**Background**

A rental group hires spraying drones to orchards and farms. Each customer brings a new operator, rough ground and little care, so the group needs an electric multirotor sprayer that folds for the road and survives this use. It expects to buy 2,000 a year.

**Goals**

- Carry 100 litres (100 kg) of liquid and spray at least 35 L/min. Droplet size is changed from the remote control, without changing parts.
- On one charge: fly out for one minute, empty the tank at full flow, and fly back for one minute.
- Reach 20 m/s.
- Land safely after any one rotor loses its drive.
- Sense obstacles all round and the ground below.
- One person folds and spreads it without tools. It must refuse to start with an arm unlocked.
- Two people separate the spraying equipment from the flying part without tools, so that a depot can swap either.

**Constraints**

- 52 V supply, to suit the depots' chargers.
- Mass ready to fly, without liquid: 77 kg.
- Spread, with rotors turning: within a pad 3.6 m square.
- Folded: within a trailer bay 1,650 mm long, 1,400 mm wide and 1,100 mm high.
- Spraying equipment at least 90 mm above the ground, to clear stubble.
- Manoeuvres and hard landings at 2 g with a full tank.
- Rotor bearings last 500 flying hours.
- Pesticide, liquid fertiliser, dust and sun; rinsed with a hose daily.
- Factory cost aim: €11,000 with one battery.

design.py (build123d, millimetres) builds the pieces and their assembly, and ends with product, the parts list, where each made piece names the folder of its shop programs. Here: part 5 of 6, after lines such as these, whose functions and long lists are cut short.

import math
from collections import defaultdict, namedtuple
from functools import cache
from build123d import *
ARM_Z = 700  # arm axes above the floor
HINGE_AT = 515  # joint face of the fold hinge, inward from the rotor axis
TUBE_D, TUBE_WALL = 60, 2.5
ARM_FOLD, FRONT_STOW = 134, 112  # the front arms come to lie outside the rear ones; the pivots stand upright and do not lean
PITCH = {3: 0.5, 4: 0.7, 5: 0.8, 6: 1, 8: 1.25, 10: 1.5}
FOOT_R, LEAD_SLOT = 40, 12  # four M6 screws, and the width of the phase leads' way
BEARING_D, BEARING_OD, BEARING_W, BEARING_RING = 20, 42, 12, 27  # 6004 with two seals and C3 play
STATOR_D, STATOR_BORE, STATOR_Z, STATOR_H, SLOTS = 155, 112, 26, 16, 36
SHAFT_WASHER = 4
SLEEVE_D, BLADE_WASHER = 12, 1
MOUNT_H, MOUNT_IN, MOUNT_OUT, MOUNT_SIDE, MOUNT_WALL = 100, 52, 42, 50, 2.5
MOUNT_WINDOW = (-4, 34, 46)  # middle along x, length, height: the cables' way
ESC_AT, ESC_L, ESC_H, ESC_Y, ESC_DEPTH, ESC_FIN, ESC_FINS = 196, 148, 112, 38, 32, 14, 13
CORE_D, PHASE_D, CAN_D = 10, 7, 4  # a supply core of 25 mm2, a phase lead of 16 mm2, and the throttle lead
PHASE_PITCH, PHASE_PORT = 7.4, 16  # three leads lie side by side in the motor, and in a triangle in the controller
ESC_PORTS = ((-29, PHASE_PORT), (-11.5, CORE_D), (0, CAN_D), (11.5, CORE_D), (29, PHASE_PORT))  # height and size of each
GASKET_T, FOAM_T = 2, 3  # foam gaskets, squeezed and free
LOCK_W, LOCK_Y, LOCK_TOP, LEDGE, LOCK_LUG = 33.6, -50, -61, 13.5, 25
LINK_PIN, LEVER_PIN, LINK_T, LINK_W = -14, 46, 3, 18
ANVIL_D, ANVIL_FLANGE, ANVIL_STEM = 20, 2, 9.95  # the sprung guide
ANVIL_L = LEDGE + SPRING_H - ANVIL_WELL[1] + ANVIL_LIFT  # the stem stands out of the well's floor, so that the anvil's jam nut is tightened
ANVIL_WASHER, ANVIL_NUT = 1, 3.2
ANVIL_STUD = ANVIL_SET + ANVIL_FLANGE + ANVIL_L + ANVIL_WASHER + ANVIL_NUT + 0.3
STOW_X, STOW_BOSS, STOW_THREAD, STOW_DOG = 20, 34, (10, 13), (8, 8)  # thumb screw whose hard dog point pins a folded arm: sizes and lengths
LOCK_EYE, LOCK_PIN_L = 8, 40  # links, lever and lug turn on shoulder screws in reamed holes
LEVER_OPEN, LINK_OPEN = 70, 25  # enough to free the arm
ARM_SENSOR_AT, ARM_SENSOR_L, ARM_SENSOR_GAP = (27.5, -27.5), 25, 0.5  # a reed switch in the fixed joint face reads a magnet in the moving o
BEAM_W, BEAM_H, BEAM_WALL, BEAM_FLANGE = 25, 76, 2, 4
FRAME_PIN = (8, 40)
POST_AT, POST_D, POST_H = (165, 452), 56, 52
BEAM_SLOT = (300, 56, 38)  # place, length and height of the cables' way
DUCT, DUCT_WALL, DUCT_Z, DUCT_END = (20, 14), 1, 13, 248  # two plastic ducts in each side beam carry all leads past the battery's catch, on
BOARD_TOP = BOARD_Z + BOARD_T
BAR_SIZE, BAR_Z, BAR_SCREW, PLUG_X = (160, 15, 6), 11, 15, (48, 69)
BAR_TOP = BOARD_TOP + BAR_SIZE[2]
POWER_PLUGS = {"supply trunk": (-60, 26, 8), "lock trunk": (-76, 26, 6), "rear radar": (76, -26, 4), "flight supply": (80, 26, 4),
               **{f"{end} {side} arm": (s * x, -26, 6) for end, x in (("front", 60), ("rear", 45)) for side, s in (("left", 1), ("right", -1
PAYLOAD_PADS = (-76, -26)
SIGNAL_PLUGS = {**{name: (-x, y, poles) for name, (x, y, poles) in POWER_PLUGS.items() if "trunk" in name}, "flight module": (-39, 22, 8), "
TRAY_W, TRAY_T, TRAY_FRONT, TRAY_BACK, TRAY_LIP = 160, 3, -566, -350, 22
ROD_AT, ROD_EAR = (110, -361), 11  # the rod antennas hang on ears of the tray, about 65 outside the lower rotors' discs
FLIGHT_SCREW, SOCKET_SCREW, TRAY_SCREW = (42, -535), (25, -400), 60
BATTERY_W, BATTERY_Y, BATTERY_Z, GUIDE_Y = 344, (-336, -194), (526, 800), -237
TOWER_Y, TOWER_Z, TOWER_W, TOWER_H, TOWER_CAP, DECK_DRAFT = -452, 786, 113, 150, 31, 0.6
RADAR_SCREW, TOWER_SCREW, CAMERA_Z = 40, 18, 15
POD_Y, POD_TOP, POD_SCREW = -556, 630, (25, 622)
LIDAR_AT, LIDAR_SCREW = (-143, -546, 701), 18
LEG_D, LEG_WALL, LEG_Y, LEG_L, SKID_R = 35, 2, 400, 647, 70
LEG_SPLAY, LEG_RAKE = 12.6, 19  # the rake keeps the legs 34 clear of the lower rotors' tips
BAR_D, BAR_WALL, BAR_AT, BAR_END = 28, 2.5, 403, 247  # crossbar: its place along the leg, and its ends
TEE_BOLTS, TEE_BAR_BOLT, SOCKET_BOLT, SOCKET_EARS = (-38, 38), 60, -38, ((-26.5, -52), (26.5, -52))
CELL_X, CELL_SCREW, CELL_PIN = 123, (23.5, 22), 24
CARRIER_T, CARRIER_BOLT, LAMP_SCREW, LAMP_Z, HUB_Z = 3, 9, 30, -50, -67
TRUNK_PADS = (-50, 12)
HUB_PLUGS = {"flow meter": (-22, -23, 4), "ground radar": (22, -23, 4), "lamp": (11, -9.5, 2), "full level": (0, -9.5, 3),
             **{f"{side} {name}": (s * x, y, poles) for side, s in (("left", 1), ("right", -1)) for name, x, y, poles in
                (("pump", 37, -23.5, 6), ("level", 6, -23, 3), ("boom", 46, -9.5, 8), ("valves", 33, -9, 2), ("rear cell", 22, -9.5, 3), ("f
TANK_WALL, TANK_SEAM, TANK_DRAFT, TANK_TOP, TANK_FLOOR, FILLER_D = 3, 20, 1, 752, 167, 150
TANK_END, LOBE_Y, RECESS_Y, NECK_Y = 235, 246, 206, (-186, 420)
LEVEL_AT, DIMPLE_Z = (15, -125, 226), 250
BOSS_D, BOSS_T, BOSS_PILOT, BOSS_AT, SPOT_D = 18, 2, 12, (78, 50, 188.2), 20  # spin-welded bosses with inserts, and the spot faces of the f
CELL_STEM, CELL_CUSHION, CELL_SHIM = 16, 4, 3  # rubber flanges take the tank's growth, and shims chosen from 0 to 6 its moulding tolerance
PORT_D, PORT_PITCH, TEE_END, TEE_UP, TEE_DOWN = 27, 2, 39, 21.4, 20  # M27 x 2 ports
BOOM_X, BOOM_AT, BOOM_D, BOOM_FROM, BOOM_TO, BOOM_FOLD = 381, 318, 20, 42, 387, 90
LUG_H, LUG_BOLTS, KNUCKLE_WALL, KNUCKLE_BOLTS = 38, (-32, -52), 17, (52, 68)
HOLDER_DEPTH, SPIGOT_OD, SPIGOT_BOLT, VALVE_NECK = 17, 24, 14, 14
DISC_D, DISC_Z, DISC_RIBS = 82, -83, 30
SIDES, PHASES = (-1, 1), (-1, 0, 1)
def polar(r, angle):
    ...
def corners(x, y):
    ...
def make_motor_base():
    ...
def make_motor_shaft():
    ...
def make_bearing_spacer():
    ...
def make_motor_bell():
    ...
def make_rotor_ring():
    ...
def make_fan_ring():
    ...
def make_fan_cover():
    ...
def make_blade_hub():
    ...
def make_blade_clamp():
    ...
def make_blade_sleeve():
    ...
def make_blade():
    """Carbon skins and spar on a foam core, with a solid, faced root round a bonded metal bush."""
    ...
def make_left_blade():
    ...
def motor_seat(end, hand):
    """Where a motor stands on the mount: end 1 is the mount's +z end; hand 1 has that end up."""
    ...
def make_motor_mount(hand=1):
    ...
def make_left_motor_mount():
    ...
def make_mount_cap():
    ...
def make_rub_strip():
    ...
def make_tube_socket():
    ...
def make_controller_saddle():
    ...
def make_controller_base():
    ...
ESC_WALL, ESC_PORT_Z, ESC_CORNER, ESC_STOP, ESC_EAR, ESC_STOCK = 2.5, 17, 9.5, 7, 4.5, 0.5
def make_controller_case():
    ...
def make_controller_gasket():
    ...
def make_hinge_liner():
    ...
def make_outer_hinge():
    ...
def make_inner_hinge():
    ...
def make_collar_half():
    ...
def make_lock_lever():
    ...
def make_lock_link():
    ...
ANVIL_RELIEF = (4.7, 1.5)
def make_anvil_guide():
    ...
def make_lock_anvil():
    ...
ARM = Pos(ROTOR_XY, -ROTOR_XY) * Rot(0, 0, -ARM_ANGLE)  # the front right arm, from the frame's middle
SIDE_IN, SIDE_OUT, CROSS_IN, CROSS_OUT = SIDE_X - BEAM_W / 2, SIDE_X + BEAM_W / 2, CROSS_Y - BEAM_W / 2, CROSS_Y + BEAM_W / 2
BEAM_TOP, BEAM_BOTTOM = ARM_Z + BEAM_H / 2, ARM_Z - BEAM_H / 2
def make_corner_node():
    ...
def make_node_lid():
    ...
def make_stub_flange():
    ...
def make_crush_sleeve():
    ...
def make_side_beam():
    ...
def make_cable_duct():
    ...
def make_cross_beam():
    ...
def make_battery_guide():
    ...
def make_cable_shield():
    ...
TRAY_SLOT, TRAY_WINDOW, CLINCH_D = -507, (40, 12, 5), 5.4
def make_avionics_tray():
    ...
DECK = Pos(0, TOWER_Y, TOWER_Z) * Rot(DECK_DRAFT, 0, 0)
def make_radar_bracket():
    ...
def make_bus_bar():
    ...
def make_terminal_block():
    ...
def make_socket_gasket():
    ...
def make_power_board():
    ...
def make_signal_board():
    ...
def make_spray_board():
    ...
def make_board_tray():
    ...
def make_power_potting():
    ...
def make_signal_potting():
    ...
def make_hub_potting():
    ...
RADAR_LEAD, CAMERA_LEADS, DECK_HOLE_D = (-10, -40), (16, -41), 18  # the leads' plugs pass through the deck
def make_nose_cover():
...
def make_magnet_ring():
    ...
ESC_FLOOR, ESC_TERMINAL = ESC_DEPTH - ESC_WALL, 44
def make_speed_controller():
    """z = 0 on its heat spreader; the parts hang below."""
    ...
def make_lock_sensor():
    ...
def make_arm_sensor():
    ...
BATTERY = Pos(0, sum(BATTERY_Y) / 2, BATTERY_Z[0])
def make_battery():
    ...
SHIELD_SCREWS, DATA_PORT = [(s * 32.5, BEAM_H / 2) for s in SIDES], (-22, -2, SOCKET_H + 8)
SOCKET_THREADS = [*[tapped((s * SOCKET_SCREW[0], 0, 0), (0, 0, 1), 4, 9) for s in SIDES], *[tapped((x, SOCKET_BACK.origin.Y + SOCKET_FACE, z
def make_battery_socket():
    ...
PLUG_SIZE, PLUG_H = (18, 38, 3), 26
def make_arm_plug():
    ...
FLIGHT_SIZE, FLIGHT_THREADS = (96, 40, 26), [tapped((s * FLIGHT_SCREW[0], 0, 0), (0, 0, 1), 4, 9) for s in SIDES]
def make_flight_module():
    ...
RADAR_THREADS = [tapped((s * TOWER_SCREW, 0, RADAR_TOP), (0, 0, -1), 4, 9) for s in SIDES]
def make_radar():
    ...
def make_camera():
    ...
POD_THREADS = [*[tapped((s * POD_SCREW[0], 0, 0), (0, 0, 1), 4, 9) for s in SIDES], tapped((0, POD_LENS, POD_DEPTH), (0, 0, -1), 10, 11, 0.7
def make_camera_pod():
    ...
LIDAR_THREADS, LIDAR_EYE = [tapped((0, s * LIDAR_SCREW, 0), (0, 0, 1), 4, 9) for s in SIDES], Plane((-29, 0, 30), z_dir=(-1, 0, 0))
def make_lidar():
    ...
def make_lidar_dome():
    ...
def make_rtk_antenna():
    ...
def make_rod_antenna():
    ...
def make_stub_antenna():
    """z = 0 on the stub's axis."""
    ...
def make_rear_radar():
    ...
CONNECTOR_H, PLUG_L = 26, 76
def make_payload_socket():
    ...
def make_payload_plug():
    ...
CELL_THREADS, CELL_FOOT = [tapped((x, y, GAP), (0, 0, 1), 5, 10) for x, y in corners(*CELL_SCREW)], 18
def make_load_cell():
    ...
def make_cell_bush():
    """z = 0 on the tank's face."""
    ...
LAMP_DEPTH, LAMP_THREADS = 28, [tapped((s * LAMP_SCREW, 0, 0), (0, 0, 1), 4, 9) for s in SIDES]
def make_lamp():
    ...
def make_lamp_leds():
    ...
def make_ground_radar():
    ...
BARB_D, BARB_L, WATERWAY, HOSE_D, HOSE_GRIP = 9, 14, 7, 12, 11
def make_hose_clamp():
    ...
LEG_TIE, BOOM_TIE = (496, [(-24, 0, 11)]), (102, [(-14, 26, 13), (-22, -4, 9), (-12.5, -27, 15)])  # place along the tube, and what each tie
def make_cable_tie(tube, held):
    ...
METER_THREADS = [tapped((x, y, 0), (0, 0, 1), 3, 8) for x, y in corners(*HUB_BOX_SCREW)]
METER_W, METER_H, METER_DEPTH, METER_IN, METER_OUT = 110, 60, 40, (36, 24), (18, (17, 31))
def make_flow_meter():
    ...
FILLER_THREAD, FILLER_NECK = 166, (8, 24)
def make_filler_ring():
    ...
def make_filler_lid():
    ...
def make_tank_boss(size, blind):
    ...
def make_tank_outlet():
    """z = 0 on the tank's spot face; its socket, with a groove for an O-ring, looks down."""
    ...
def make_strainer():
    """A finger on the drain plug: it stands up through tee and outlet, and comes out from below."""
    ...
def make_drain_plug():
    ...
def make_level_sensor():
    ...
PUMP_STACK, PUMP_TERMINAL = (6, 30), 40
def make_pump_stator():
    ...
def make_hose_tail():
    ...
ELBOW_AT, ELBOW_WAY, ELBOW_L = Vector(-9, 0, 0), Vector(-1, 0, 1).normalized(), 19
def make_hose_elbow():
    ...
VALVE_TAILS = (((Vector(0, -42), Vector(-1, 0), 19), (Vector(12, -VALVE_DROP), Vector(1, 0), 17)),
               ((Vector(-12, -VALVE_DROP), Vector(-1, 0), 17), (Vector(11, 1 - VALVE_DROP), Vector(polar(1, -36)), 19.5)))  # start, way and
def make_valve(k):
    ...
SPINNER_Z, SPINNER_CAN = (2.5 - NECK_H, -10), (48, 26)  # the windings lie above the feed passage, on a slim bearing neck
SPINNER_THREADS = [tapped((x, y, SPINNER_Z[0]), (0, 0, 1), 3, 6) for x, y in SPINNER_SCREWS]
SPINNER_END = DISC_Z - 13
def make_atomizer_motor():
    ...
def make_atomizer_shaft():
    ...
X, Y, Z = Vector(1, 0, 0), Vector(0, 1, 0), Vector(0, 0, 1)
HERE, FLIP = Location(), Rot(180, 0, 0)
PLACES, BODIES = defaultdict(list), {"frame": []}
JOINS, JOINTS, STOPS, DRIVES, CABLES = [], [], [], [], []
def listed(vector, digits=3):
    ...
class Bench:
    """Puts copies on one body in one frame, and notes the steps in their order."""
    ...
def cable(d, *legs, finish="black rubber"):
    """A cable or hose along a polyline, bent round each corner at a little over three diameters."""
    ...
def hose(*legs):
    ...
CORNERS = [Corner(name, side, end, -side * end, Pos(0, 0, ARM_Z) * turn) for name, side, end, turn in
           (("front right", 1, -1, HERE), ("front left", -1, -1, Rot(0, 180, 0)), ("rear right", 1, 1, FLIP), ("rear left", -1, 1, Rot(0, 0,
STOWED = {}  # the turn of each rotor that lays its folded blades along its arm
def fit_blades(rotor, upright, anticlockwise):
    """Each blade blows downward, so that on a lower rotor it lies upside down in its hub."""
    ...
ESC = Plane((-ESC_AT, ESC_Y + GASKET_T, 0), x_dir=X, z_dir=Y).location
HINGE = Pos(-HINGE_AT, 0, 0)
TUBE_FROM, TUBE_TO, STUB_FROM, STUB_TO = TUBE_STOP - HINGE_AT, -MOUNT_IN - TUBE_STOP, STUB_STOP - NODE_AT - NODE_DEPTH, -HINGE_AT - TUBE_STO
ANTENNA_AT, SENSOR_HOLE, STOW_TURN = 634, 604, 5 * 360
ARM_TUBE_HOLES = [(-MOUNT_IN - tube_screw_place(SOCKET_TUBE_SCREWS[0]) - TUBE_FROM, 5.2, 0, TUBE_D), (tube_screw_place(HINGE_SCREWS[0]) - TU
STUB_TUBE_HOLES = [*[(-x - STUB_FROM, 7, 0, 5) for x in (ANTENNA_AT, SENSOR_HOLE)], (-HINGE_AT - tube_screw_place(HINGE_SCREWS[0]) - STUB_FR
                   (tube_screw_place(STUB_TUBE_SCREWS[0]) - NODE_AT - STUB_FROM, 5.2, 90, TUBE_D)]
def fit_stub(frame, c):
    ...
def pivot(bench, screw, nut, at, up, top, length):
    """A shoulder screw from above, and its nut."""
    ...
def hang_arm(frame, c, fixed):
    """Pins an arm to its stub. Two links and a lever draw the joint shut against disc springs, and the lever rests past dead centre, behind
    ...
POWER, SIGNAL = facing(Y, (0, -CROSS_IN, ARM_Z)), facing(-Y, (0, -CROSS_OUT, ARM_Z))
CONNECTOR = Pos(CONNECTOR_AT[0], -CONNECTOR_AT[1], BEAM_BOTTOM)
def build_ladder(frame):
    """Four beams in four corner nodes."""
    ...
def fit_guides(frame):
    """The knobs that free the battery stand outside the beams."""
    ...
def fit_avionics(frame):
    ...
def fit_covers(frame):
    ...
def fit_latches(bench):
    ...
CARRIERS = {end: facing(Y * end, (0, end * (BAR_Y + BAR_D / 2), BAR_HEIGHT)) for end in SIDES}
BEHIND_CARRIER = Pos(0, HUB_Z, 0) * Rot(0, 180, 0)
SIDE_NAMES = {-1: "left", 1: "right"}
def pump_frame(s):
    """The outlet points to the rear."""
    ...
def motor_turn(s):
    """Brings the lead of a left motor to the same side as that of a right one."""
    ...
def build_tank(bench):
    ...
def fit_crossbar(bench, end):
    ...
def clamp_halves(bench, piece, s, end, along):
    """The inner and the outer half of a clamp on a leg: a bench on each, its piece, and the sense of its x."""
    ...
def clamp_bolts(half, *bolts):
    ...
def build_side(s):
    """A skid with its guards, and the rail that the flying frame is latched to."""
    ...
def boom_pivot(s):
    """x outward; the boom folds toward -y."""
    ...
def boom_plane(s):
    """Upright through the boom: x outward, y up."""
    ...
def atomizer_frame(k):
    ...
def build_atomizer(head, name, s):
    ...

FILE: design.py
def fit_boom(bench, s):
    name, halves = f"{SIDE_NAMES[s]} boom", clamp_halves(bench, "Boom bracket", s, 1, BOOM_AT)
    for half, piece, _ in halves:
        half.put(piece, travel=30)
    clamp_bolts(halves[1], ("Screw M5x50", [on_leg(BRACKET_BOLTS[1])], LEG_BOSS), ("Screw M5x16", BRACKET_EARS[2:], CLAMP_FLANGE))
    root = bench.at(boom_pivot(s))
    lug = root.put("Boom lug", way=X)
    clamp_bolts(halves[1], ("Screw M5x25", BRACKET_EARS[:2], LUG_PRONG))

    boom = root.aside(body=name)
    tube = boom.put("Boom tube" if s > 0 else "Left boom tube", Pos(BOOM_FROM, 0, 0))
    knuckle = boom.put("Knuckle half", FLIP, -Z)
    _, bolt = boom.step([boom.copy("Boom catch"), boom.at(body=f"{name} catch").copy("Boom catch bolt")])
    boom.put("Knuckle half")
    boom.at(HERE if s > 0 else FLIP).bolt("Screw M5x35", "Lock nut M5", [(x, 0) for x in KNUCKLE_BOLTS], KNUCKLE_BOSS)
    plane = Bench(boom_plane(s), name, boom.steps)
    for k, which in enumerate(("Inner", "Outer")):
        plane.put(f"{which} holder back", Rot(0, 180, 0), -Z)
        valve = plane.put(f"{which} valve", valve_frame(k))
        for tail in VALVE_TAILS[k]:
            plane.at(valve_frame(k)).hose_clamp(valve, *tail, -Z * s)
        head = plane.aside(atomizer_frame(k))
        build_atomizer(head, f"{SIDE_NAMES[s]} {which.lower()} atomizer", s)
        plane.fit("atomizer", head, Z, 80)
        plane.put(f"{which} holder front")
        plane.at(HERE if s > 0 else Rot(0, 180, 0)).bolt("Button screw M4x40", "Lock nut M4", [(s * x, y) for x, y in HOLDER_BOLTS[k]], HOLDER_DEPTH)
        plane.at(atomizer_frame(k)).drop("Tapping screw 2.9x9.5", LID_SCREWS[1::2], 0)
    plane.at(Plane((BOOM_TIE[0], 0, 0), x_dir=Y, z_dir=X * s).location).tie("Boom tie", tube)
    root.fit("boom", boom, X)
    pivot(root, "Boom pin", "Lock nut M6", (0, 0), s, 25, 50)
    root.joint(name, (0, 0, 0), -Z, range=[0, BOOM_FOLD], after={f"{name} catch": BOLT_TRAVEL}, holds_by=[bolt, lug])
    boom.joint(f"{name} catch", (BOLT_NOSE, 0, 0), X, "slide", range=[0, BOLT_TRAVEL])
    STOPS.extend({"joint": name, "at": at, "between": [knuckle, lug]} for at in (0, BOOM_FOLD))


def build_module(bench):
    build_tank(bench)
    for end in SIDES:
        fit_crossbar(bench, end)
    for s in SIDES:
        bench.fit("skid", build_side(s), X * s, 200)
        for end in SIDES:
            halves = clamp_halves(bench, "Tee", s, end, BAR_AT)
            for half, piece, _ in halves:
                half.put(piece, travel=22)
            clamp_bolts(halves[1], ("Screw M5x50", [on_leg(v) for v in TEE_BOLTS], LEG_BOSS), ("Screw M5x45", [(-TEE_BAR_BOLT, 0)], BAR_BOSS))
        fit_boom(bench, s)


def build_drone():
    bench, frame = Bench(), Bench()
    build_module(bench)
    build_ladder(frame)
    guides = fit_guides(frame)
    fixed = [fit_stub(frame, c) for c in CORNERS]
    fit_avionics(frame)
    fit_covers(frame)
    bench.fit("flying frame", frame, Z, 260)
    fit_latches(bench)
    bench.put("Payload plug", CONNECTOR * Pos(0, 0, -CONNECTOR_H), -Z, 30)
    rotors = [hang_arm(bench, c, half) for c, half in zip(CORNERS, fixed)]
    for c, pair in zip(CORNERS, rotors):
        for rotor, upright in zip(pair, (True, False)):
            fit_blades(Bench(rotor.frame, rotor.body, bench.steps), upright, upright == (c.hand < 0))  # neighbouring arms turn opposite ways
    pack = bench.at(body="battery").put("Battery", BATTERY, Z, 460)
    bench.steps[-1]["aside"] = {BODIES[f"{side} battery catch"][0]: [s * BATTERY_PLUNGER.travel, 0, 0] for s, side in SIDE_NAMES.items()}
    # Both plungers hold the pack
    bench.joint("battery", (0, GUIDE_Y, ARM_Z), Z, "slide", range=[0, 300], comes_out=True, holds_by=[BODIES["left battery catch"][0], pack], after={f"{side} battery catch": BATTERY_PLUNGER.travel for side in SIDE_NAMES.values()})
    STOPS.append({"joint": "battery", "at": 0, "between": [pack, guides[0]]})
    return bench.steps


def tree(body="frame"):
    """The joints, each after the one that carries it."""
    return [k for joint in JOINTS if joint["on"] == body for k in (joint, *tree(joint["moves"]))]


# ---------------------------------------------------------------- cables and hoses
def plugged(board, spot, lead=42):
    """The last run of a cable, square onto its socket."""
    return board.via((*spot[:2], lead), (*spot[:2], BOARD_TOP))


COIL_X, COIL_R, COIL_TURNS, COIL_STEPS = (-480, -130), (6, 20), 3, 8  # in each arm tube


def coil(arm, start, wider=0):
    """An open helix that gives 90 of spare length; the fold draws out 70 of it."""
    count, points = COIL_TURNS * COIL_STEPS, []
    for k in range(1, count):
        y, z = polar(COIL_R[0] + wider + (COIL_R[1] - COIL_R[0]) * math.sin(math.pi * k / count), start + 360 * k / COIL_STEPS)
        points.append((COIL_X[0] + (COIL_X[1] - COIL_X[0]) * k / count, y, z))
    return arm.via(*points)

def lay_arm_cables(frame, c):
    stub, arm, s, down = frame.at(c.frame * ARM), frame.at(c.frame * ARM, f"{c.name} arm"), c.side, -c.hand
    plug, socket = BAR_TOP + PLUG_H - CROSS_IN, POWER_PLUGS[f"{c.name} arm"]
    port, terminal, window = ESC_Y + GASKET_T + ESC_PORT_Z, ESC_TERMINAL - ESC_AT, MOUNT_WINDOW[0]

    def side(*points):
        return frame.via(*[(s * x, y, z) for x, y, z in points])

    for end in SIDES:  # plus and minus, and the two motors
        up, z = end * c.hand, end * COIL_R[0]
        if c.end < 0:
            feed = [(x, y, BAR_Z) for x, y in ((PLUG_X[1], plug), (PLUG_X[1], -381.5), (118, -381.5))]
        else:
            ducted = [(x, y, DUCT_Z - 0.7) for x, y in ((186, -370), (186, -325), (SIDE_IN + 8.3, -286), (SIDE_IN + 8.3, 287), (145, 346))]
            feed = [(PLUG_X[0], plug, BAR_Z), (PLUG_X[0], -370, BAR_Z), *ducted, (145, 397, BAR_Z)]
        last = end * ESC_PORTS[3][0]
        cable(CORE_D, side(*[(x, y, ARM_Z + up * high) for x, y, high in feed]), stub.via((-745, 0, end * BAR_Z), (-620, 12, z), (-530, 12, z)), coil(arm, 90 * end),
              arm.via((-100, -12, z), (window - 8, -12, z), (window - 8, 84, z), (-62, 84, z), (-99, port, last), (terminal, port, last)))
        motor = arm.at(motor_seat(end, c.hand))
        for k in PHASES:
            (high, deep), lane = phase_spot(end, k), k * PHASE_PITCH
            cable(PHASE_D, arm.via((terminal, port + deep, high), (-99 - 2 * k, port + deep, high), (-62 - 3 * k, 90 + lane, end * 21), (window + 1 + lane, 90 + lane, end * 16.5)),
                  motor.via(*[(end * lane, -FOOT_R, z) for z in (-34, STATOR_Z + STATOR_H + 1)]))
        link = [(x, y, ESC_PORT_Z + end * PHASE_PITCH / 2) for x, y in ((ESC_TERMINAL - 9, last), (10, last), (10, -33 * end), (ESC_TERMINAL - 9, -33 * end))]
        cable(PHASE_D, arm.at(ESC).via(*[(x, -y, z) for x, y, z in link]))  # on to the other controller
    throttle, sense = (plugged(frame.at(POWER), (socket[0] + k * s * 2.2, socket[1]), 68 + 5 * c.end + 2.2 * k)[::-1] for k in (1, -1))
    if c.end < 0:
        throttle, sense = throttle + side((128, -389.8, 676)), sense + side((126, -394.2, 676))
    else:
        throttle, sense = throttle + side_run(frame, s, 1) + side((150, 402, 703.7)), sense + side_run(frame, s, 0) + side((150, 402, ARM_Z))
    enter = down * 21 * (c.end < 0)
    cable(CAN_D, throttle, stub.via((-775, 2, enter or -down * 3.7), (-700, 12, enter * 0.8), (-640, 19.5, 0), (-530, 19.5, 0)), coil(arm, 0, 2),
          arm.via((-104, -6, 0), (window + 2, -6, 0), (window + 2, 91, 0), (-62, 91, 0), (-99, port, 0), (terminal, port, 0)))
    way = [(-HINGE_AT - LOCK_LUG - 5, -45, 8), (-578, -40, 28), (-SENSOR_HOLE, -24, 44), (-SENSOR_HOLE, 0, 44), (-SENSOR_HOLE, 0, 14), (-625, -8, 14), (-700, -11, 16), (-775, -3, abs(enter))]
    cable(3, sense, stub.via(*[(x, y, down * z) for x, y, z in reversed(way)]))
    tail, loop = ARM_SENSOR_GAP + ARM_SENSOR_L, LOCK_LUG + 19
    cable(2.5, stub.at(HINGE * Rot(0, -90, 0)).via((*ARM_SENSOR_AT, tail), (*ARM_SENSOR_AT, loop), (2, -50, loop), (2, -50, LOCK_LUG + 5)))
    if c.end < 0:
        way = [(-ANTENNA_AT, 0, TUBE_D / 2), (-ANTENNA_AT, 0, 19), (-670, -14, 20), (-720, -19, 15), (-790, -17, 14)]
        cable(3, stub.via(*[(x, y, down * z) for x, y, z in way]), side((108, -428, 748), (98, -503, 748), (70, -532, 680), (FLIGHT_SIZE[0] / 2, -532, 680)))


def side_run(frame, s, lane):
    """Three lanes for thin leads, rearward through a side beam: between the arm's two cores at the slots, and beside them in the ducts."""
    between, beside, under = ARM_Z + 3.7 * lane, ARM_Z + (10, 15, -10.5)[lane], (-384.2, -379.8, -398.6)[lane]
    way = [(140, under, (674, 674, 668)[lane]), (176 - 4 * lane, -384, 684 + 4 * lane), (188, -360, between), (186, -325, between), (SIDE_IN + 13, -279, between), (SIDE_IN + 16, -269, between),
           (SIDE_IN + 16, -DUCT_END - 4, beside), (SIDE_IN + 16, DUCT_END + 4, beside), (SIDE_IN + 16, 280, between), (150, 342, between)]
    return frame.via(*[(s * x, y, z) for x, y, z in way])


def lay_avionics(frame):
    power, signal, deck, module = frame.at(POWER), frame.at(SIGNAL), frame.at(DECK), FLIGHT_SIZE[0] / 2
    for name in ("supply trunk", "lock trunk"):
        trunk = [plugged(power, POWER_PLUGS[name], 46), plugged(signal, SIGNAL_PLUGS[name], 46)]
        cable(5, trunk[0][::-1], [(body, p + Z * 36) for (body, p), _ in trunk], trunk[1])

    def port(y, high):
        return frame.via(*[(SIGNAL_PLUGS["flight module"][0], y, z) for z in (high, BEAM_BOTTOM + FLIGHT_SIZE[2])])

    cable(6, plugged(signal, SIGNAL_PLUGS["flight module"])[1:], port(-528, ARM_Z + SIGNAL_PLUGS["flight module"][1]))
    own = plugged(power, POWER_PLUGS["flight supply"], 46)[::-1]
    x, y, _ = own[-1][1]
    cable(5, own, frame.via((x, y, 762), (x, -490, 762), *[(-33, -534, z) for z in (758, BEAM_BOTTOM + FLIGHT_SIZE[2])]))
    x, y, z = Vector(DATA_PORT) + (0, SOCKET_SCREW[1], BEAM_BOTTOM)
    data = plugged(signal, SIGNAL_PLUGS["battery data"], 38)
    cable(4, frame.via((x, y, z), (x, y, 760), (data[0][1].X, -430, 754), data[0][1] + Z * 26), data)
    # Loops let the nose be held off while its camera and LiDAR are plugged in. The leads of radar and tower cameras are plugged in below before the nose goes on,
    # drawn up through its deck, and plugged into their units from outside.
    cable(5, deck.via((*RADAR_LEAD, 0), (*RADAR_LEAD, -26)), frame.via((22, -545, 745), (14, -570, 708)), plugged(signal, SIGNAL_PLUGS["radar"])[1:])
    cable(4, frame.via((0, POD_Y, POD_SCREW[1]), (0, TRAY_SLOT, POD_SCREW[1]), (0, TRAY_SLOT, 702), (0, -580, 702), (-22, -566, 734)), port(-549, 734))
    cable(5, frame.via(LIDAR_AT, Vector(LIDAR_AT) + Y * 34, (-125, -512, 660), (-104, -524, 656), (-72, -524, 690), (-62, -524, 738)), port(-540, 738))
    cable(4, plugged(power, POWER_PLUGS["rear radar"], 56.4)[::-1], side_run(frame, -1, -1), frame.via((-125, 366, 696.3), (-105, 425, 748), (-50, 498, 748), (-50, 498, 728)))
    cable(10, frame.at(CONNECTOR).via((0, -11, -12), (0, -104, -12)), plugged(power, PAYLOAD_PADS, 52))
    for angles, (a, b) in zip(((-135, -100), (135, 180, -135, -100), (-45,), (45, 0, -35)), corners(1.1, 1.1)):  # the tower cameras' leads wind down round the radar
        hole = (CAMERA_LEADS[0] + a, CAMERA_LEADS[1] + b)
        down = [*[(*polar(r, angles[0]), TOWER_H + CAMERA_Z) for r in (CAMERA_R - 10, 41)], *[(*polar(41, angle), 140 - 25 * k) for k, angle in enumerate(angles)]]
        cable(2, deck.via(*down, (*hole, 30), (*hole, -22)), frame.via(*[(38 + a, FLIGHT_SCREW[1] + b, z) for z in (725, BEAM_BOTTOM + FLIGHT_SIZE[2])]))
    for s in SIDES:
        x, y = POST_AT[0] - 10, 10 - POST_AT[1]
        cable(3, frame.via((s * x, y, BEAM_TOP + POST_H), (s * x, y, 720), (s * 122, y, 720), (s * 122, y, 746), (s * 112, -500, 746), (s * 72, -542, 676), (s * module, -542, 676)))
        cable(3, frame.via((s * (ROD_AT[0] - 6.5), ROD_AT[1], 652), (s * 90, ROD_AT[1], 652), (s * 90, -500, 652), (s * 90, -522, 672), (s * module, -522, 672)))


def lay_boom(frame, s, hub):
    boom, meter = Bench(boom_plane(s), f"{SIDE_NAMES[s]} boom"), frame.at(CARRIERS[1] * BEHIND_CARRIER)
    valves, heads = [boom.at(valve_frame(k)) for k in range(2)], [boom.at(atomizer_frame(k)) for k in range(2)]

    def along(*points):
        """Outward, up, and toward the nose."""
        return boom.via(*[(x, y, s * z) for x, y, z in points])

    def tail(bench, start, way, length, lead):
        return bench.via(start + way * (length - HOSE_GRIP), start + way * (length + lead))

    runs = ([(45, -56, 18), (92, -8, 26)], [(45, -56, -14), (112, -2, -30), (270, -2, -30), (328, -35, -24)])
    for k, (inlet, outlet) in enumerate(VALVE_TAILS):
        start = tail(meter, Vector(s * METER_W / 2, METER_OUT[0], METER_OUT[1][1 - k]), X * s, BARB_L, 172)
        hose(start, frame.via((s * 296, 260 + 14 * k, 256)), along(*runs[k]), tail(valves[k], *inlet, (34, 18)[k])[::-1])
        hose(tail(valves[k], *outlet, (35, 10.5)[k]), tail(heads[k].at(Pos(FEED_HOLE.at)), ELBOW_AT, ELBOW_WAY, ELBOW_L, 0)[:1])
        cable(4, valves[k].via((5, -7, -11 * s), (5, -7, -28 * s)), heads[k].via(*[(-LID_VENT[0] * out, s * LID_VENT[1] * out, z) for out, z in ((1.1, 28), (1, 1), (0.95, SPINNER_Z[1]))]))
    for d, name, low in ((6, "boom", 0), (3, "valves", 5)):
        under = [(54 - 2 * low, -232, 279), (140, -179, 272), (145, 222, 276), (245, 281, 296), (305, 288, 263)]
        cable(d, hub(f"{SIDE_NAMES[s]} {name}", 54), frame.via(*[(s * x, y, z - low) for x, y, z in under]),
              along((25, -36 - low, 0), (88, -19 - low, -3), (116, -19 - low, -5), (150 - low, -26 - low, -30), (182 - low, -50 - low, -46), (190 - low, -58.4, -11.2)))
    cable(4, along((190, -63.5, -11.6), (190, -63.5, -29), (208, -30, -23), (208, 9, -23), (400, 9, -23), (411, -22, -29), (411, -22, -11.6)))
    inlet = tail(meter, Vector(s * METER_IN[0], -METER_H / 2, METER_IN[1]), -Y, BARB_L, 137)
    hose(frame.at(pump_frame(s)).via(Vector(OUTLET.at) - Vector(OUTLET.along) * (5 + BARB_L - HOSE_GRIP)), inlet[::-1])


def lay_module(frame):
    box, plate = frame.at(CARRIERS[-1] * BEHIND_CARRIER), frame.at(CARRIERS[-1])

    def hub(name, lead=40):
        return plugged(box, HUB_PLUGS[name], lead)[::-1]

    tied = Bench(raked(-1) * Pos(leg_point(LEG_TIE[0])) * Rot(0, -LEG_SPLAY, 0)).via(*[(*LEG_TIE[1][0][:2], z) for z in (20, -20)])
    cable(10, frame.at(CONNECTOR).via((0, 0, -CONNECTOR_H - PLUG_L), (0, 0, -CONNECTOR_H - PLUG_L - 20)), tied, frame.via((214, -237, 420), (196, -245, 372), (186, -259, 292), (92, -256, 288)),
          plugged(box, TRUNK_PADS, 48))
    cable(4, hub("lamp", 36), frame.via((-13, -250, 283), (-58, -275, 282)), plate.via((-72, -95, 17), (-68, LAMP_Z, 17), (-45, LAMP_Z, 17)))
    cable(3, hub("full level", 46), frame.via((0, -TANK_END - 4, 492), (0, 28 - TANK_END, 523), (0, NECK_Y[0] - 5, 523), (0, NECK_Y[0] - 5, TANK_TOP + 3), (0, TANK_SEAM - 93, TANK_TOP + 2)))
    for s, name in SIDE_NAMES.items():
        def side(*points):
            return frame.via(*[(s * x, y, z) for x, y, z in points])

        cable(3, hub(f"{name} level"), side((6, -237, 274), (LEVEL_AT[0], -162, LEVEL_AT[2]), (LEVEL_AT[0], LEVEL_AT[1] - BOSS_T - 12, LEVEL_AT[2])), finish="light grey plastic")
        rear = [(15, BAR_Y - 6, z) for z in (260, BAR_HEIGHT + HUB_Z - METER_H / 2)] if s > 0 else [(15, BAR_Y + 42, z) for z in (270, BAR_HEIGHT + LAMP_Z - 21.6)]
        cable(3, hub("flow meter" if s > 0 else "ground radar"), side((22, -239, 274), (67, -135, 244), (57, -122, 180), (55, 205, 180), (15, 240, 215), *rear))
        cable(5, hub(f"{name} pump", 44), side((50, -239, 268), (135, -120, 262), (151, TANK_SEAM, 205)), frame.at(pump_frame(s) * motor_turn(s)).via((*PUMP_LEAD, PUMP_END + 20), (*PUMP_LEAD, PUMP_TERMINAL)))
        cable(3, hub(f"{name} front cell", 35), side((50, -LOBE_Y - 5, BAR_HEIGHT - 19), (72, 10 - BAR_Y, BAR_HEIGHT - 19), (CELL_X - 30, 10 - BAR_Y, BAR_HEIGHT - 19)))
        cable(3, hub(f"{name} rear cell", 50), side((28, -233, 280), (132, -169, 272), (136, 225, 274), *[(CELL_X, BAR_Y + y, z) for y, z in ((10, 310), (10, 345), (-6, 357), (-6, BAR_HEIGHT - 29))]))
        lay_boom(frame, s, hub)


def lay_cables():
    frame = Bench()
    for c in CORNERS:
        lay_arm_cables(frame, c)
    lay_avionics(frame)
    lay_module(frame)


# ================================================================ product
def made(material, finish, *names):
    return {name: {"folder": name.lower().replace(" ", "_"), "material": material, "finish": finish} for name in names}


def thread(male, d, pitch, start, end):
    return {"male": male, "d": d, "pitch": pitch, **{key: listed(p if isinstance(p, Vector) else Z * p) for key, p in (("from", start), ("to", end))}}


def female(holes):
    return [thread(False, h.tap, h.pitch, Vector(h.at), Vector(h.at) + Vector(h.along) * h.thread) for h in holes]


def bought(name, material, finish, grams, *threads):
    return {"bought": name, "material": material, "finish": finish, "grams": grams, **({"threads": list(threads)} if threads else {})}


def shoulder_screw(d, length, grams):
    size, reach = SHOULDER[d][:2]
    return bought(f"shoulder screw {d} x {length}, M{size}, ISO 7379", "stainless steel 420", "stainless steel", grams, thread(True, size, PITCH[size], 0, -reach))


BLACK_METAL, GREY_METAL, BLACK, GREY, CARBON = "#2b2b2d anodised", "#b4b6b9 paint", "#2a2a2c plastic", "#a6a9ad plastic", "#3a3a3c plastic"
TANK_WHITE, FILTER = "#dedfe0 plastic", "finger strainer 24 x 90, 40 mesh, on a wing plug M27 x 2"
LATCH = "toggle latch 110 x 48 with safety catch, exposed base and wire bail, stainless, 1600 N"
PLUNGER = "index plunger M10x1 with long thread 40, pin 5, travel 7, with rest position"
MINI_PLUNGER = "mini index plunger M8x0.75 for sheet, pin 4, travel 5, with rest position"
SPRING_BOLT = "spring bolt with side lever, smooth body 12, pin 6, travel 5, stainless"
LIFT_MOTOR = "frameless brushless outrunner motor 155 x 16, 36 slots, 42 magnets, 60 rpm/V, 52 V 4500 W, potted"
PUMP_MOTOR = "frameless brushless motor 44 x 24 with driver, potted, and encapsulated magnet, 52 V 200 W"
SPINNER = "sealed brushless motor 48 x 58, stator 41 x 14, with driver and two ball bearings, 52 V 300 W, 0.25 N m, 14000 rpm"
LIDAR_UNIT, LAMP_UNIT = "360 degree LiDAR 12 V 6.5 W, Ethernet", "LED flood lamp 12 V 15 W, 10 LEDs, IP67"
PIECES = {
    **made("aluminium 6061-T6", GREY_METAL, "Motor base", "Motor bell"),
    **made("aluminium A380", "#2b2b2d paint", "Controller case"),
    **made("aluminium 6061-T6", BLACK_METAL, "Collar half", "Stub flange", "Leg socket front", "Leg socket back", "Leg cap front", "Leg cap back", "Cell clamp", "Boom bracket front", "Boom bracket back"),
    **made("aluminium 6061-T6", "aluminium", "Crush sleeve"),
    **made("aluminium 7075-T6", BLACK_METAL, "Blade hub", "Blade clamp", "Outer hinge", "Inner hinge", "Lock lever"),
    **made("aluminium 6061-T6", BLACK_METAL, "Motor mount", "Left motor mount", "Tube socket", "Corner node", "Side beam", "Cross beam", "Top rail", "Boom lug", "Skid", "Left skid", "Crossbar"),
    **made("aluminium 6063-T6", BLACK_METAL, "Controller saddle", "Controller base", "Battery guide", "Radar bracket"),
    **made("aluminium 5052-H32", BLACK_METAL, "Avionics tray", "Carrier plate", "Node lid"),
    **made("stainless steel 420", "stainless steel", "Motor shaft", "Lock anvil", "Anvil guide"),
    **made("stainless steel 303", "stainless steel", "Blade sleeve", "Bearing spacer"),
    **made("stainless steel 304", "blackened steel", "Lock link", "Pump bracket"),
    **made("mild steel S235", GREY_METAL, "Rotor ring"),
    **made("foam", "black rubber", "Controller gasket", "Socket gasket"),  # closed-cell EPDM foam
    **made("copper", "copper", "Bus bar", "Terminal block"),
    **made("FR4", "green plastic", "Power board", "Signal board", "Spray board"),
    **made("PA6-GF30", "#b4b6b9 plastic", "Fan ring", "Fan cover"),
    **made("PA6-GF30 V0", BLACK, "Board tray", "Hub box"),
    **made("PA6-GF30", BLACK, "Mount cap", "Rub strip", "Foot guard", "Tee front", "Tee back", "Knuckle half",
           "Inner holder front", "Inner holder back", "Outer holder front", "Outer holder back"),
    **made("PP-GF30", BLACK, "Pump tee", "Pump housing", "Pump cover", "Pump cap", "Atomizer body", "Atomizer lid", "Atomizer disc"),
    **made("PPS-GF40", BLACK, "Pump cup", "Impeller"),
    **made("ASA", GREY, "Nose cover", "Tail cover", "Antenna post"),
    **made("ASA", "#94979b plastic", "Radar tower", "Tower cap"),
    **made("HDPE", TANK_WHITE, "Tank"),
    **made("PA6", BLACK, "Hinge liner"),
    **made("ABS V0", BLACK, "Cable duct"),
    **made("PP", BLACK, "Cable shield"),
    # Machine screws that have no lock nut carry a locking patch to DIN 267-28
    **{f"Screw {size}": {"bought": f"ISO4762 {size}", "material": "stainless steel 304", "finish": "blackened steel"}
       for size in ("M3x8", "M3x10", "M4x6", "M4x8", "M4x10", "M4x12", "M4x20", "M5x12", "M5x16", "M5x20", "M5x25", "M5x35", "M5x40", "M5x45", "M5x50", "M6x16", "M6x20", "M6x50", "M8x20")},
    **{f"Button screw {size}": {"bought": f"ISO7380 {size}", "material": "stainless steel 304", "finish": "stainless steel"}
       for size in ("M3x6", "M3x8", "M3x25", "M4x8", "M4x10", "M4x16", "M4x40", "M5x8", "M5x12", "M8x40")},
    **{f"Tapping screw {size}": {"bought": f"TAPPING {size}", "material": "stainless steel 304", "finish": "blackened steel"}
       for size in ("2.9x9.5", "4.2x9.5")},
    **{f"Lock nut {size}": {"bought": f"ISO10511 {size}", "material": "stainless steel 304", "finish": "blackened steel"}
       for size in ("M4", "M5", "M6", "M8")},
    "Bearing outer ring": {"bought": "BEARING 6004"},
    "Bearing inner ring": {"bought": "BEARING 6004"},
    "Dowel": {"bought": "ISO2338 8x20"},
    "Wave washer": {**bought("wave spring washer 13 x 24 x 0.35, three waves, 1.7 high when free, 120 N at 1.2, stainless", "stainless spring steel 301", "stainless steel", 0.9), "flexible": True},
    "Blade": bought("carbon-composite folding propeller blade 62 inch, anticlockwise, bushed root, 60 kg thrust a pair at 2400 rpm", "carbon fibre", "#48484a plastic", 300),
    "Left blade": bought("carbon-composite folding propeller blade 62 inch, clockwise, bushed root, 60 kg thrust a pair at 2400 rpm", "carbon fibre", "#48484a plastic", 300),
    "Lock magnet": {"bought": "MAGNET 6x3"},
    "Latch pad": {"bought": "FOOT 20x4"},
    "Tank boss": bought("spin-weld boss 18 x 12 with blind stainless insert M5", "HDPE", TANK_WHITE, 3, thread(False, 5, PITCH[5], BOSS_T, -6)),
    "Sensor boss": bought("spin-weld boss 18 x 12 with stainless insert M8 x 1", "HDPE", TANK_WHITE, 3, thread(False, 8, 1, BOSS_T, -5)),
    "Tank outlet": bought("spin-weld tank outlet with O-ring socket 33", "HDPE", TANK_WHITE, 6),
    "Outlet O-ring": {"bought": "ORING 33x2", "material": "rubber FKM"},
    "Cell bush": bought("flanged rubber bush 16 x 25 x 28, flange 42 x 4, 80 Shore A", "rubber EPDM", "black rubber", 14),
    "Cell shim": bought("pack of shim washers 16 x 42, 0 to 6 thick", "aluminium", BLACK_METAL, 10),
    "Inlet O-ring": {"bought": "ORING 19x2", "material": "rubber FKM"},
    "Jam nut": bought("thin lock nut M27 x 2", "PP-GF30", BLACK, 2, thread(False, PORT_D, PORT_PITCH, 0, JAM_NUT_T)),
    "Sealing washer": bought("bonded sealing washer M4, 4.1 x 9 x 1, FKM lip", "stainless steel 316", "stainless steel", 0.3),
    "Hose clamp": bought("single-ear hose clamp 12, band 5", "stainless steel 304", "stainless steel", 1.1),
    "Leg tie": bought("cable tie 4.8 x 200, weatherproof", "PA6", BLACK, 1.2),
    "Boom tie": bought("cable tie 4.8 x 250, weatherproof", "PA6", BLACK, 1.5),
    "Lock spring": bought("pack of four disc springs DIN 2093 A, 20 x 10.2 x 1.1, 1520 N, stainless, 6.2 high when free", "stainless spring steel 301", "stainless steel", 8),
    "Stow screw": bought("knurled thumb screw M10 x 21 with hardened dog point 8 x 8 and locking patch", "stainless steel 420", "blackened steel", 45, thread(True, STOW_THREAD[0], PITCH[STOW_THREAD[0]], 0, -STOW_THREAD[1])),
    "Anvil washer": bought("shim ring DIN 988 6 x 12 x 1, stainless", "stainless steel 304", "stainless steel", 0.7),
    "Anvil nut": bought("thin nut ISO 4035 M6, stainless, with locking patch", "stainless steel 304", "stainless steel", 1.5, thread(False, 6, PITCH[6], 0, ANVIL_NUT)),
    "Safety catch": bought(MINI_PLUNGER, "stainless steel 303", "blackened steel", 4, thread(True, 8, 0.75, 0, -LINK_T)),
    "Safety catch pin": bought(MINI_PLUNGER, "stainless steel 303", "black plastic", 4),
    "Beam grommet": bought("oval rubber grommet 56 x 38", "rubber EPDM", "black rubber", 2.5),
    "Tray grommet": bought("oval rubber grommet 40 x 12", "rubber EPDM", "black rubber", 1.6),
    "Sensor grommet": bought("rubber grommet for a 7 mm hole, 7 x 3", "rubber EPDM", "black rubber", 0.2),
    "Pump grommet": bought("rubber grommet for an 8 mm hole, 8 x 5", "rubber EPDM", "black rubber", 0.2),
    "Clinch nut": {"bought": "CLINCH M4"},
    "Mount grommet": bought("oval rubber grommet 34 x 46", "rubber EPDM", "black rubber", 2),
    "Motor grommet": bought("oval rubber grommet 27 x 12 for three leads of 7", "rubber EPDM", "black rubber", 1.7),
    "Controller grommet": bought("rubber grommet for nine cables, six of 7, two of 10 and one of 4", "rubber EPDM", "black rubber", 7.5),
    "Pump spindle": bought("precision shoulder screw 5 x 40, M4, hard-chromed and ground, with locking patch", "stainless steel 316", "stainless steel", 8.5, thread(True, 4, PITCH[4], 0, -SPINDLE_THREAD)),
    "Pump bush": bought("flanged carbon-graphite bush 5 x 7 x 12, flange 10 x 2, for wet and dry running", "carbon graphite", "#202020 plastic", 0.6),
    "Pump thrust washer": bought("lapped ceramic thrust washer 5.1 x 10 x 1, sintered silicon carbide", "silicon carbide ceramic", "#202020 plastic", 0.2),
    "Pump O-ring": {"bought": "ORING 55x2", "material": "rubber FKM"},
    "Port seal": bought("flat seal 27 x 34 x 2, FKM", "rubber FKM", "black rubber", 1.2),
    "Shaft washer": bought("thick washer DIN 6340 8.4 x 23 x 4, stainless", "stainless steel 420", "stainless steel", 11),
    "Blade washer": bought("thrust washer 12 x 36 x 1, graded in steps of 0.05, black acetal", "acetal (POM)", "black plastic", 1.3),
    "Frame pin": bought("slotted spring pin ISO 8752 8 x 40, stainless", "stainless spring steel 301", "stainless steel", 9.5),
    "Hinge bush": bought("flanged filament-wound bush 10 x 12 x 9, flange 18, PTFE-lined, for bonding", "glass-fibre epoxy", BLACK, 0.9),
    "Hinge pin": shoulder_screw(10, 80, 63),
    "Boom pin": shoulder_screw(8, 50, 27),
    "Lock pin": shoulder_screw(LOCK_EYE, LOCK_PIN_L, 23),
    **{f"{name} potting": bought(f"soft heat-conducting polyurethane potting resin UL 94 V-0, {grams} g", "polyurethane rubber", "black rubber", grams) for name, grams in (("Power", 144), ("Signal", 115), ("Hub", 70))},
    "Countersunk screw M4x10": {"bought": "ISO10642 M4x10", "material": "stainless steel 304", "finish": "stainless steel"},
    "Antenna standoff": bought("brass spacing pillar M5 x 50 with a stud of 8", "brass", "brass", 23, thread(True, 5, 0.8, 0, -8), thread(False, 5, 0.8, 50, 42)),
    "Arm tube": bought("woven carbon tube 60 x 2.5 x 451, drilled, with a glass outer ply", "carbon fibre", CARBON, 315),
    "Stub tube": bought("woven carbon tube 60 x 2.5 x 239, drilled, with a glass outer ply", "carbon fibre", CARBON, 168),
    "Boom tube": bought("carbon tube 20 x 1.5 x 345, drilled right-hand", "carbon fibre", CARBON, 46),
    "Left boom tube": bought("carbon tube 20 x 1.5 x 345, drilled left-hand", "carbon fibre", CARBON, 46),
    "Latch base": bought(LATCH, "stainless steel 304", "blackened steel", 40),
    "Latch lever": bought(LATCH, "stainless steel 304", "blackened steel", 44),
    "Latch bail": bought(LATCH, "stainless steel 304", "blackened steel", 14),
    "Catch plate": bought("catch plate for toggle latch 110, 36 wide, stainless, 2500 N", "stainless steel 304", "blackened steel", 15),
    "Index plunger": bought(PLUNGER, "stainless steel 303", "stainless steel", 23, thread(True, 10, 1, 0, -BATTERY_PLUNGER.thread)),
    "Index plunger pin": bought(PLUNGER, "stainless steel 303", "black plastic", 16),
    "Boom catch": bought(SPRING_BOLT, "stainless steel 303", "stainless steel", 19),
    "Boom catch bolt": bought(SPRING_BOLT, "stainless steel 303", "black plastic", 8),
    "Stator": bought(LIFT_MOTOR, "copper", "copper", 1050),
    "Magnet ring": bought(LIFT_MOTOR, "steel", "nickel", 190),
    "Speed controller": bought("sensorless brushless speed controller module 52 V, 420 A peak, CAN", "aluminium", "green plastic", 170),
    "Lock sensor": bought("potted Hall sensor 5 V, its output looped through a series contact", "PA6", BLACK, 5),
    "Arm sensor": bought("sealed reed switch M5 x 0.5 x 25, normally open, with locking patch", "stainless steel 303", "blackened steel", 3, thread(True, 5, 0.5, 0, ARM_SENSOR_L - 5)),
    "Battery": bought("lithium battery pack 52 V 41 Ah with protection, thermistors, fuse, electronic switch and CAN battery management", "PC", "#55575a plastic", 14700),
    "Battery socket": bought("keyed blade connector with floating contacts, four signal pins and bolt-through M6 terminals, 52 V 700 A, 1400 A for 30 s", "PA6-GF30", BLACK, 480, *female(SOCKET_THREADS)),
    "Arm plug": bought("sealed keyed two-pole power connector with 10 mm contacts, 52 V 300 A, 500 A for 10 s", "PA6", "#d8b020 plastic", 55),
    "Flight module": bought("sealed flight controller with RTK receiver, radio, compass, barometer, three CAN ports, two powered Ethernet ports and four camera inputs, two isolated supply inputs, 12 V 18 W", "aluminium", "aluminium", 210, *female(FLIGHT_THREADS)),
    "Radar": bought("all-round phased-array radar 12 V 18 W", "PC", BLACK, 620, *female(RADAR_THREADS)),
    "Rear radar": bought("rearward radar 12 V 4 W", "PC", BLACK, 190),
    "Ground radar": bought("downward radar 12 V 4 W", "PC", BLACK, 150, *female(LAMP_THREADS)),
    "Camera": bought("fisheye camera M10 x 0.75, 5 V 0.5 W", "glass", "black plastic", 4, thread(True, 10, 0.75, 0, -10)),
    "Camera pod": bought("FPV camera unit 12 V 3 W, Ethernet", "aluminium", "#94979b plastic", 130, *female(POD_THREADS)),
    "LiDAR": bought(LIDAR_UNIT, "aluminium", "#94979b plastic", 235, *female(LIDAR_THREADS)),
    "LiDAR dome": bought(LIDAR_UNIT, "glass", "#1c4f96 paint", 30),
    "RTK antenna": bought("helical GNSS antenna with M5 stud", "ASA", "#94979b plastic", 28, thread(True, 5, 0.8, 0, -9)),
    "Rod antenna": bought("rod antenna 2.4 and 5.8 GHz with M4 stud", "ABS", BLACK, 14, thread(True, 4, 0.7, 0, 6)),
    "Stub antenna": bought("rod antenna 2.4 and 5.8 GHz with saddle foot", "ABS", BLACK, 30),
    "Payload socket": bought("sealed circular socket M16, 52 V 30 A and CAN, with bracket", "PA6-GF30", BLACK, 30, thread(False, 16, 1, -CONNECTOR_H, -12)),
    "Payload plug": bought("sealed circular plug M16, 52 V 30 A and CAN", "PA6-GF30", BLACK, 45, thread(True, 16, 1, 0, 12)),
    "Load cell": bought("pin load cell 100 kg with saddle foot, 5 V, built-in amplifier, signal 0.3 to 3 V", "aluminium", BLACK_METAL, 130, *female(CELL_THREADS)),
    "Lamp": bought(LAMP_UNIT, "aluminium", BLACK_METAL, 140, *female(LAMP_THREADS)),
    "Lamp LEDs": bought(LAMP_UNIT, "PC", "#e0c8a0 plastic", 10),
    "Flow meter": bought("two-channel electromagnetic flow meter 12 V 1 W, 2 x 20 L/min", "PP", BLACK, 260, *female(METER_THREADS)),
    "Filler ring": bought("tank lid ring 150 with seal and full-level switch", "PP", "#85888c plastic", 105, thread(True, FILLER_THREAD, 4, *FILLER_NECK)),
    "Filler lid": bought("tank lid 200 with 14 mm breather and splash valve", "PP", "#85888c plastic", 160, thread(False, FILLER_THREAD, 4, *FILLER_NECK)),
    "Strainer": bought(FILTER, "PP", BLACK, 9),
    "Drain plug": bought(FILTER, "PP", BLACK, 10, thread(True, PORT_D, PORT_PITCH, 0, 9)),
    "Level sensor": bought("optical level sensor M8 x 1 with seal, 5 V, open-collector output", "PPSU", BLACK, 5, thread(True, 8, 1, 0, -9)),
    "Pump stator": bought(PUMP_MOTOR, "copper", "copper", 160),
    "Pump magnet": bought(PUMP_MOTOR, "stainless steel 316", "stainless steel", 68),
    "Hose tail": bought("hose tail M12 x 1.5 with seal, hose 8", "PP", BLACK, 3, thread(True, 12, 1.5, 0, -7)),
    "Hose elbow": bought("45 degree swivel hose tail M10 x 1 with seal, hose 8", "PP", BLACK, 4, thread(True, 10, 1, Vector(), X * 5)),
    "Inner valve": bought("anti-drip solenoid valve 12 V 3 W, offset ports", "PP", BLACK, 55),
    "Outer valve": bought("anti-drip solenoid valve 12 V 3 W, angled outlet", "PP", BLACK, 50),
    "Atomizer motor": bought(SPINNER, "aluminium", BLACK_METAL, 215, *female(SPINNER_THREADS)),
    "Atomizer motor shaft": bought(SPINNER, "stainless steel 316", "stainless steel", 21, thread(True, 6, 1, DISC_Z - 3, SPINNER_END)),
}
PIECES["Anvil guide"]["threads"] = [thread(False, 6, PITCH[6], ANVIL_L, -ANVIL_FLANGE)]
PIECES["Lock anvil"]["threads"] = [thread(True, 6, PITCH[6], ANVIL_RELIEF[1], ANVIL_STUD)]
PIECES["Pump tee"]["threads"] = female([h for h in TEE_HOLES if h.tap])
PIECES["Pump housing"]["threads"] = [thread(True, PORT_D, PORT_PITCH, INLET_Z - RELIEF[1], INLET_Z - INLET_L + INLET_NOSE[1])]

def show():
    spray = {d["joint"]: 1800 for d in DRIVES if d["joint"] not in STOWED}
    spin = {name: stow + (720 if c.hand < 0 else -1080) for name, stow in STOWED.items() for c in CORNERS if name.startswith(c.name)}
    catches = {**{f"{c.name} stow screw": STOW_TURN for c in CORNERS}, **{f"{side} boom catch": BOLT_TRAVEL for side in SIDE_NAMES.values()}}
    return [{"light": True, "seconds": 0.3},
            {"move": {**spin, **spray}, "seconds": 3, "steady": True},
            {"move": {f"{c.name} safety catch": SAFETY_PLUNGER.travel for c in CORNERS}, "seconds": 0.3},
            {"move": {**{f"{name} blade {k}": 90 for name in STOWED for k in (1, 2)}, **{f"{c.name} lock lever": LEVER_OPEN for c in CORNERS}, **catches}, "seconds": 1},
            {"move": {**{f"{c.name} lock link": LINK_OPEN for c in CORNERS}, **{f"{side} boom": BOOM_FOLD for side in SIDE_NAMES.values()}}, "seconds": 0.7},
            {"move": {f"{c.name} arm": ARM_FOLD for c in CORNERS if c.end > 0}, "seconds": 1},
            {"move": {f"{c.name} arm": FRONT_STOW for c in CORNERS if c.end < 0}, "seconds": 1},
            {"move": dict.fromkeys(catches, 0), "seconds": 0.4}]


if __name__ == "__main__":
    order = build_drone()
    lay_cables()
    motor_base = make_motor_base()
    motor_bell = make_motor_bell()
    controller_case = make_controller_case()
    collar_half = make_collar_half()
    stub_flange = make_stub_flange()
    leg_socket_front = make_leg_socket_front()
    leg_socket_back = make_leg_socket_back()
    leg_cap_front = make_leg_cap_front()
    leg_cap_back = make_leg_cap_back()
    cell_clamp = make_cell_clamp()
    boom_bracket_front = make_boom_bracket_front()
    boom_bracket_back = make_boom_bracket_back()
    crush_sleeve = make_crush_sleeve()
    blade_hub = make_blade_hub()
    blade_clamp = make_blade_clamp()
    outer_hinge = make_outer_hinge()
    inner_hinge = make_inner_hinge()
    lock_lever = make_lock_lever()
    motor_mount = make_motor_mount()
    left_motor_mount = make_left_motor_mount()
    tube_socket = make_tube_socket()
    corner_node = make_corner_node()
    node_lid = make_node_lid()
    side_beam = make_side_beam()
    cross_beam = make_cross_beam()
    top_rail = make_top_rail()
    boom_lug = make_boom_lug()
    skid = make_skid()
    left_skid = make_left_skid()
    crossbar = make_crossbar()
    controller_saddle = make_controller_saddle()
    controller_base = make_controller_base()
    battery_guide = make_battery_guide()
    cable_duct = make_cable_duct()
    cable_shield = make_cable_shield()
    radar_bracket = make_radar_bracket()
    avionics_tray = make_avionics_tray()
    carrier_plate = make_carrier_plate()
    motor_shaft = make_motor_shaft()
    lock_anvil = make_lock_anvil()
    anvil_guide = make_anvil_guide()
    blade_sleeve = make_blade_sleeve()
    bearing_spacer = make_bearing_spacer()
    lock_link = make_lock_link()
    pump_bracket = make_pump_bracket()
    rotor_ring = make_rotor_ring()
    controller_gasket = make_controller_gasket()
    socket_gasket = make_socket_gasket()
    bus_bar = make_bus_bar()
    terminal_block = make_terminal_block()
    power_board = make_power_board()
    signal_board = make_signal_board()
    spray_board = make_spray_board()
    fan_ring = make_fan_ring()
    fan_cover = make_fan_cover()
    board_tray = make_board_tray()
    hub_box = make_hub_box()
    mount_cap = make_mount_cap()
    rub_strip = make_rub_strip()
    hinge_liner = make_hinge_liner()
    foot_guard = make_foot_guard()
    tee_front = make_tee_front()
    tee_back = make_tee_back()
    knuckle_half = make_knuckle_half()
    inner_holder_front = make_inner_holder_front()
    inner_holder_back = make_inner_holder_back()
    outer_holder_front = make_outer_holder_front()
    outer_holder_back = make_outer_holder_back()
    pump_tee = make_pump_tee()
    pump_housing = make_pump_housing()
    pump_cover = make_pump_cover()
    pump_cap = make_pump_cap()
    atomizer_body = make_atomizer_body()
    atomizer_lid = make_atomizer_lid()
    atomizer_disc = make_atomizer_disc()
    pump_cup = make_pump_cup()
    impeller = make_impeller()
    nose_cover = make_nose_cover()
    tail_cover = make_tail_cover()
    antenna_post = make_antenna_post()
    radar_tower = make_radar_tower()
    tower_cap = make_tower_cap()
    tank = make_tank()
    bearing_outer_ring = make_ring(BEARING_RING + 0.6, BEARING_OD, BEARING_W)
    bearing_inner_ring = make_ring(BEARING_D, BEARING_RING, BEARING_W)
    dowel = make_dowel(8, 20)
    wave_washer = make_wave_washer()
    blade = make_blade()
    left_blade = make_left_blade()
    lock_magnet = make_lock_magnet()
    latch_pad = make_latch_pad()
    tank_boss = make_tank_boss(5, True)
    sensor_boss = make_tank_boss(8, False)
    tank_outlet = make_tank_outlet()
    outlet_o_ring = make_o_ring(33)
    cell_bush = make_cell_bush()
    cell_shim = make_ring(CELL_STEM + 0.2, 42, CELL_SHIM)
    inlet_o_ring = make_o_ring(INLET_GROOVE[0])
    jam_nut = make_thin_nut(PORT_D, 32, JAM_NUT_T)
    sealing_washer = make_ring(4.1, 9, 1)
    hose_clamp = make_hose_clamp()
    leg_tie = make_cable_tie(LEG_D, LEG_TIE[1])
    boom_tie = make_cable_tie(BOOM_D, BOOM_TIE[1])
    lock_spring = make_lock_spring()
    stow_screw = make_stow_screw()
    anvil_washer = make_ring(6.1, 12, ANVIL_WASHER)
    anvil_nut = make_thin_nut(6, 10, ANVIL_NUT)
    safety_catch = make_plunger_body(SAFETY_PLUNGER)
    safety_catch_pin = make_plunger_pin(SAFETY_PLUNGER)
    beam_grommet = make_oval_grommet(*BEAM_SLOT[1:], 8, BEAM_WALL)
    tray_grommet = make_oval_grommet(*TRAY_WINDOW, TRAY_T)
    sensor_grommet = make_round_grommet(7, 3)
    pump_grommet = make_round_grommet(8, 5, 2.2)
    clinch_nut = make_clinch_nut()
    mount_grommet = make_oval_grommet(*MOUNT_WINDOW[1:], 10, MOUNT_WALL)
    motor_grommet = make_motor_grommet()
    controller_grommet = make_controller_grommet()
    pump_spindle = make_pump_spindle()
    pump_bush = make_pump_bush()
    pump_thrust_washer = make_ring(SPINDLE_D + 0.1, BUSH_FLANGE[0], 1)
    pump_o_ring = make_o_ring(55)
    port_seal = make_ring(PORT_D, 34, SEAL_T)
    shaft_washer = make_ring(8.4, 23, SHAFT_WASHER)
    blade_washer = make_ring(SLEEVE_D + 0.1, 36, BLADE_WASHER)
    frame_pin = make_ring(FRAME_PIN[0] - 3, *FRAME_PIN)
    hinge_bush = make_flanged_bush()
    hinge_pin = make_shoulder_screw(10, 80)
    boom_pin = make_shoulder_screw(8, 50)
    lock_pin = make_shoulder_screw(LOCK_EYE, LOCK_PIN_L)
    power_potting = make_power_potting()
    signal_potting = make_signal_potting()
    hub_potting = make_hub_potting()
    countersunk_screw_m4x10 = make_countersunk_screw(4, 10)
    antenna_standoff = make_standoff(5, POST_H - 2, 8)
    arm_tube = make_carbon_tube(TUBE_D, TUBE_WALL, TUBE_TO - TUBE_FROM, ARM_TUBE_HOLES)
    stub_tube = make_carbon_tube(TUBE_D, TUBE_WALL, STUB_TO - STUB_FROM, STUB_TUBE_HOLES)
    boom_tube = make_carbon_tube(BOOM_D, 1.5, BOOM_TO - BOOM_FROM, boom_holes(1))
    left_boom_tube = make_carbon_tube(BOOM_D, 1.5, BOOM_TO - BOOM_FROM, boom_holes(-1))
    latch_base = make_latch_base()
    latch_lever = make_latch_lever()
    latch_bail = make_latch_bail()
    catch_plate = make_catch_plate()
    index_plunger = make_plunger_body(BATTERY_PLUNGER)
    index_plunger_pin = make_plunger_pin(BATTERY_PLUNGER)
    boom_catch = make_boom_catch()
    boom_catch_bolt = make_boom_catch_bolt()
    stator = make_stator()
    magnet_ring = make_magnet_ring()
    speed_controller = make_speed_controller()
    lock_sensor = make_lock_sensor()
    arm_sensor = make_arm_sensor()
    battery = make_battery()
    battery_socket = make_battery_socket()
    arm_plug = make_arm_plug()
    flight_module = make_flight_module()
    radar = make_radar()
    rear_radar = make_rear_radar()
    ground_radar = make_ground_radar()
    camera = make_camera()
    camera_pod = make_camera_pod()
    lidar = make_lidar()
    lidar_dome = make_lidar_dome()
    rtk_antenna = make_rtk_antenna()
    rod_antenna = make_rod_antenna()
    stub_antenna = make_stub_antenna()
    payload_socket = make_payload_socket()
    payload_plug = make_payload_plug()
    load_cell = make_load_cell()
    lamp = make_lamp()
    lamp_leds = make_lamp_leds()
    flow_meter = make_flow_meter()
    filler_ring = make_filler_ring()
    filler_lid = make_filler_lid()
    strainer = make_strainer()
    drain_plug = make_drain_plug()
    level_sensor = make_level_sensor()
    pump_stator = make_pump_stator()
    pump_magnet = make_ring(10.7, 25, PUMP_STACK[1] - PUMP_STACK[0])
    hose_tail = make_hose_tail()
    hose_elbow = make_hose_elbow()
    inner_valve = make_valve(0)
    outer_valve = make_valve(1)
    atomizer_motor = make_atomizer_motor()
    atomizer_motor_shaft = make_atomizer_shaft()
    button_screw_m3x6 = make_screw(BUTTON_HEAD, 3, 6)
    button_screw_m3x8 = make_screw(BUTTON_HEAD, 3, 8)
    button_screw_m3x25 = make_screw(BUTTON_HEAD, 3, 25)
    button_screw_m4x8 = make_screw(BUTTON_HEAD, 4, 8)
    button_screw_m4x10 = make_screw(BUTTON_HEAD, 4, 10)
    button_screw_m4x16 = make_screw(BUTTON_HEAD, 4, 16)
    button_screw_m4x40 = make_screw(BUTTON_HEAD, 4, 40)
    button_screw_m5x8 = make_screw(BUTTON_HEAD, 5, 8)
    button_screw_m5x12 = make_screw(BUTTON_HEAD, 5, 12)
    button_screw_m8x40 = make_screw(BUTTON_HEAD, 8, 40)
    lock_nut_m4 = make_lock_nut(4)
    lock_nut_m5 = make_lock_nut(5)
    lock_nut_m6 = make_lock_nut(6)
    lock_nut_m8 = make_lock_nut(8)
    screw_m3x8 = make_screw(CAP_HEAD, 3, 8)
    screw_m3x10 = make_screw(CAP_HEAD, 3, 10)
    screw_m4x6 = make_screw(CAP_HEAD, 4, 6)
    screw_m4x8 = make_screw(CAP_HEAD, 4, 8)
    screw_m4x10 = make_screw(CAP_HEAD, 4, 10)
    screw_m4x12 = make_screw(CAP_HEAD, 4, 12)
    screw_m4x20 = make_screw(CAP_HEAD, 4, 20)
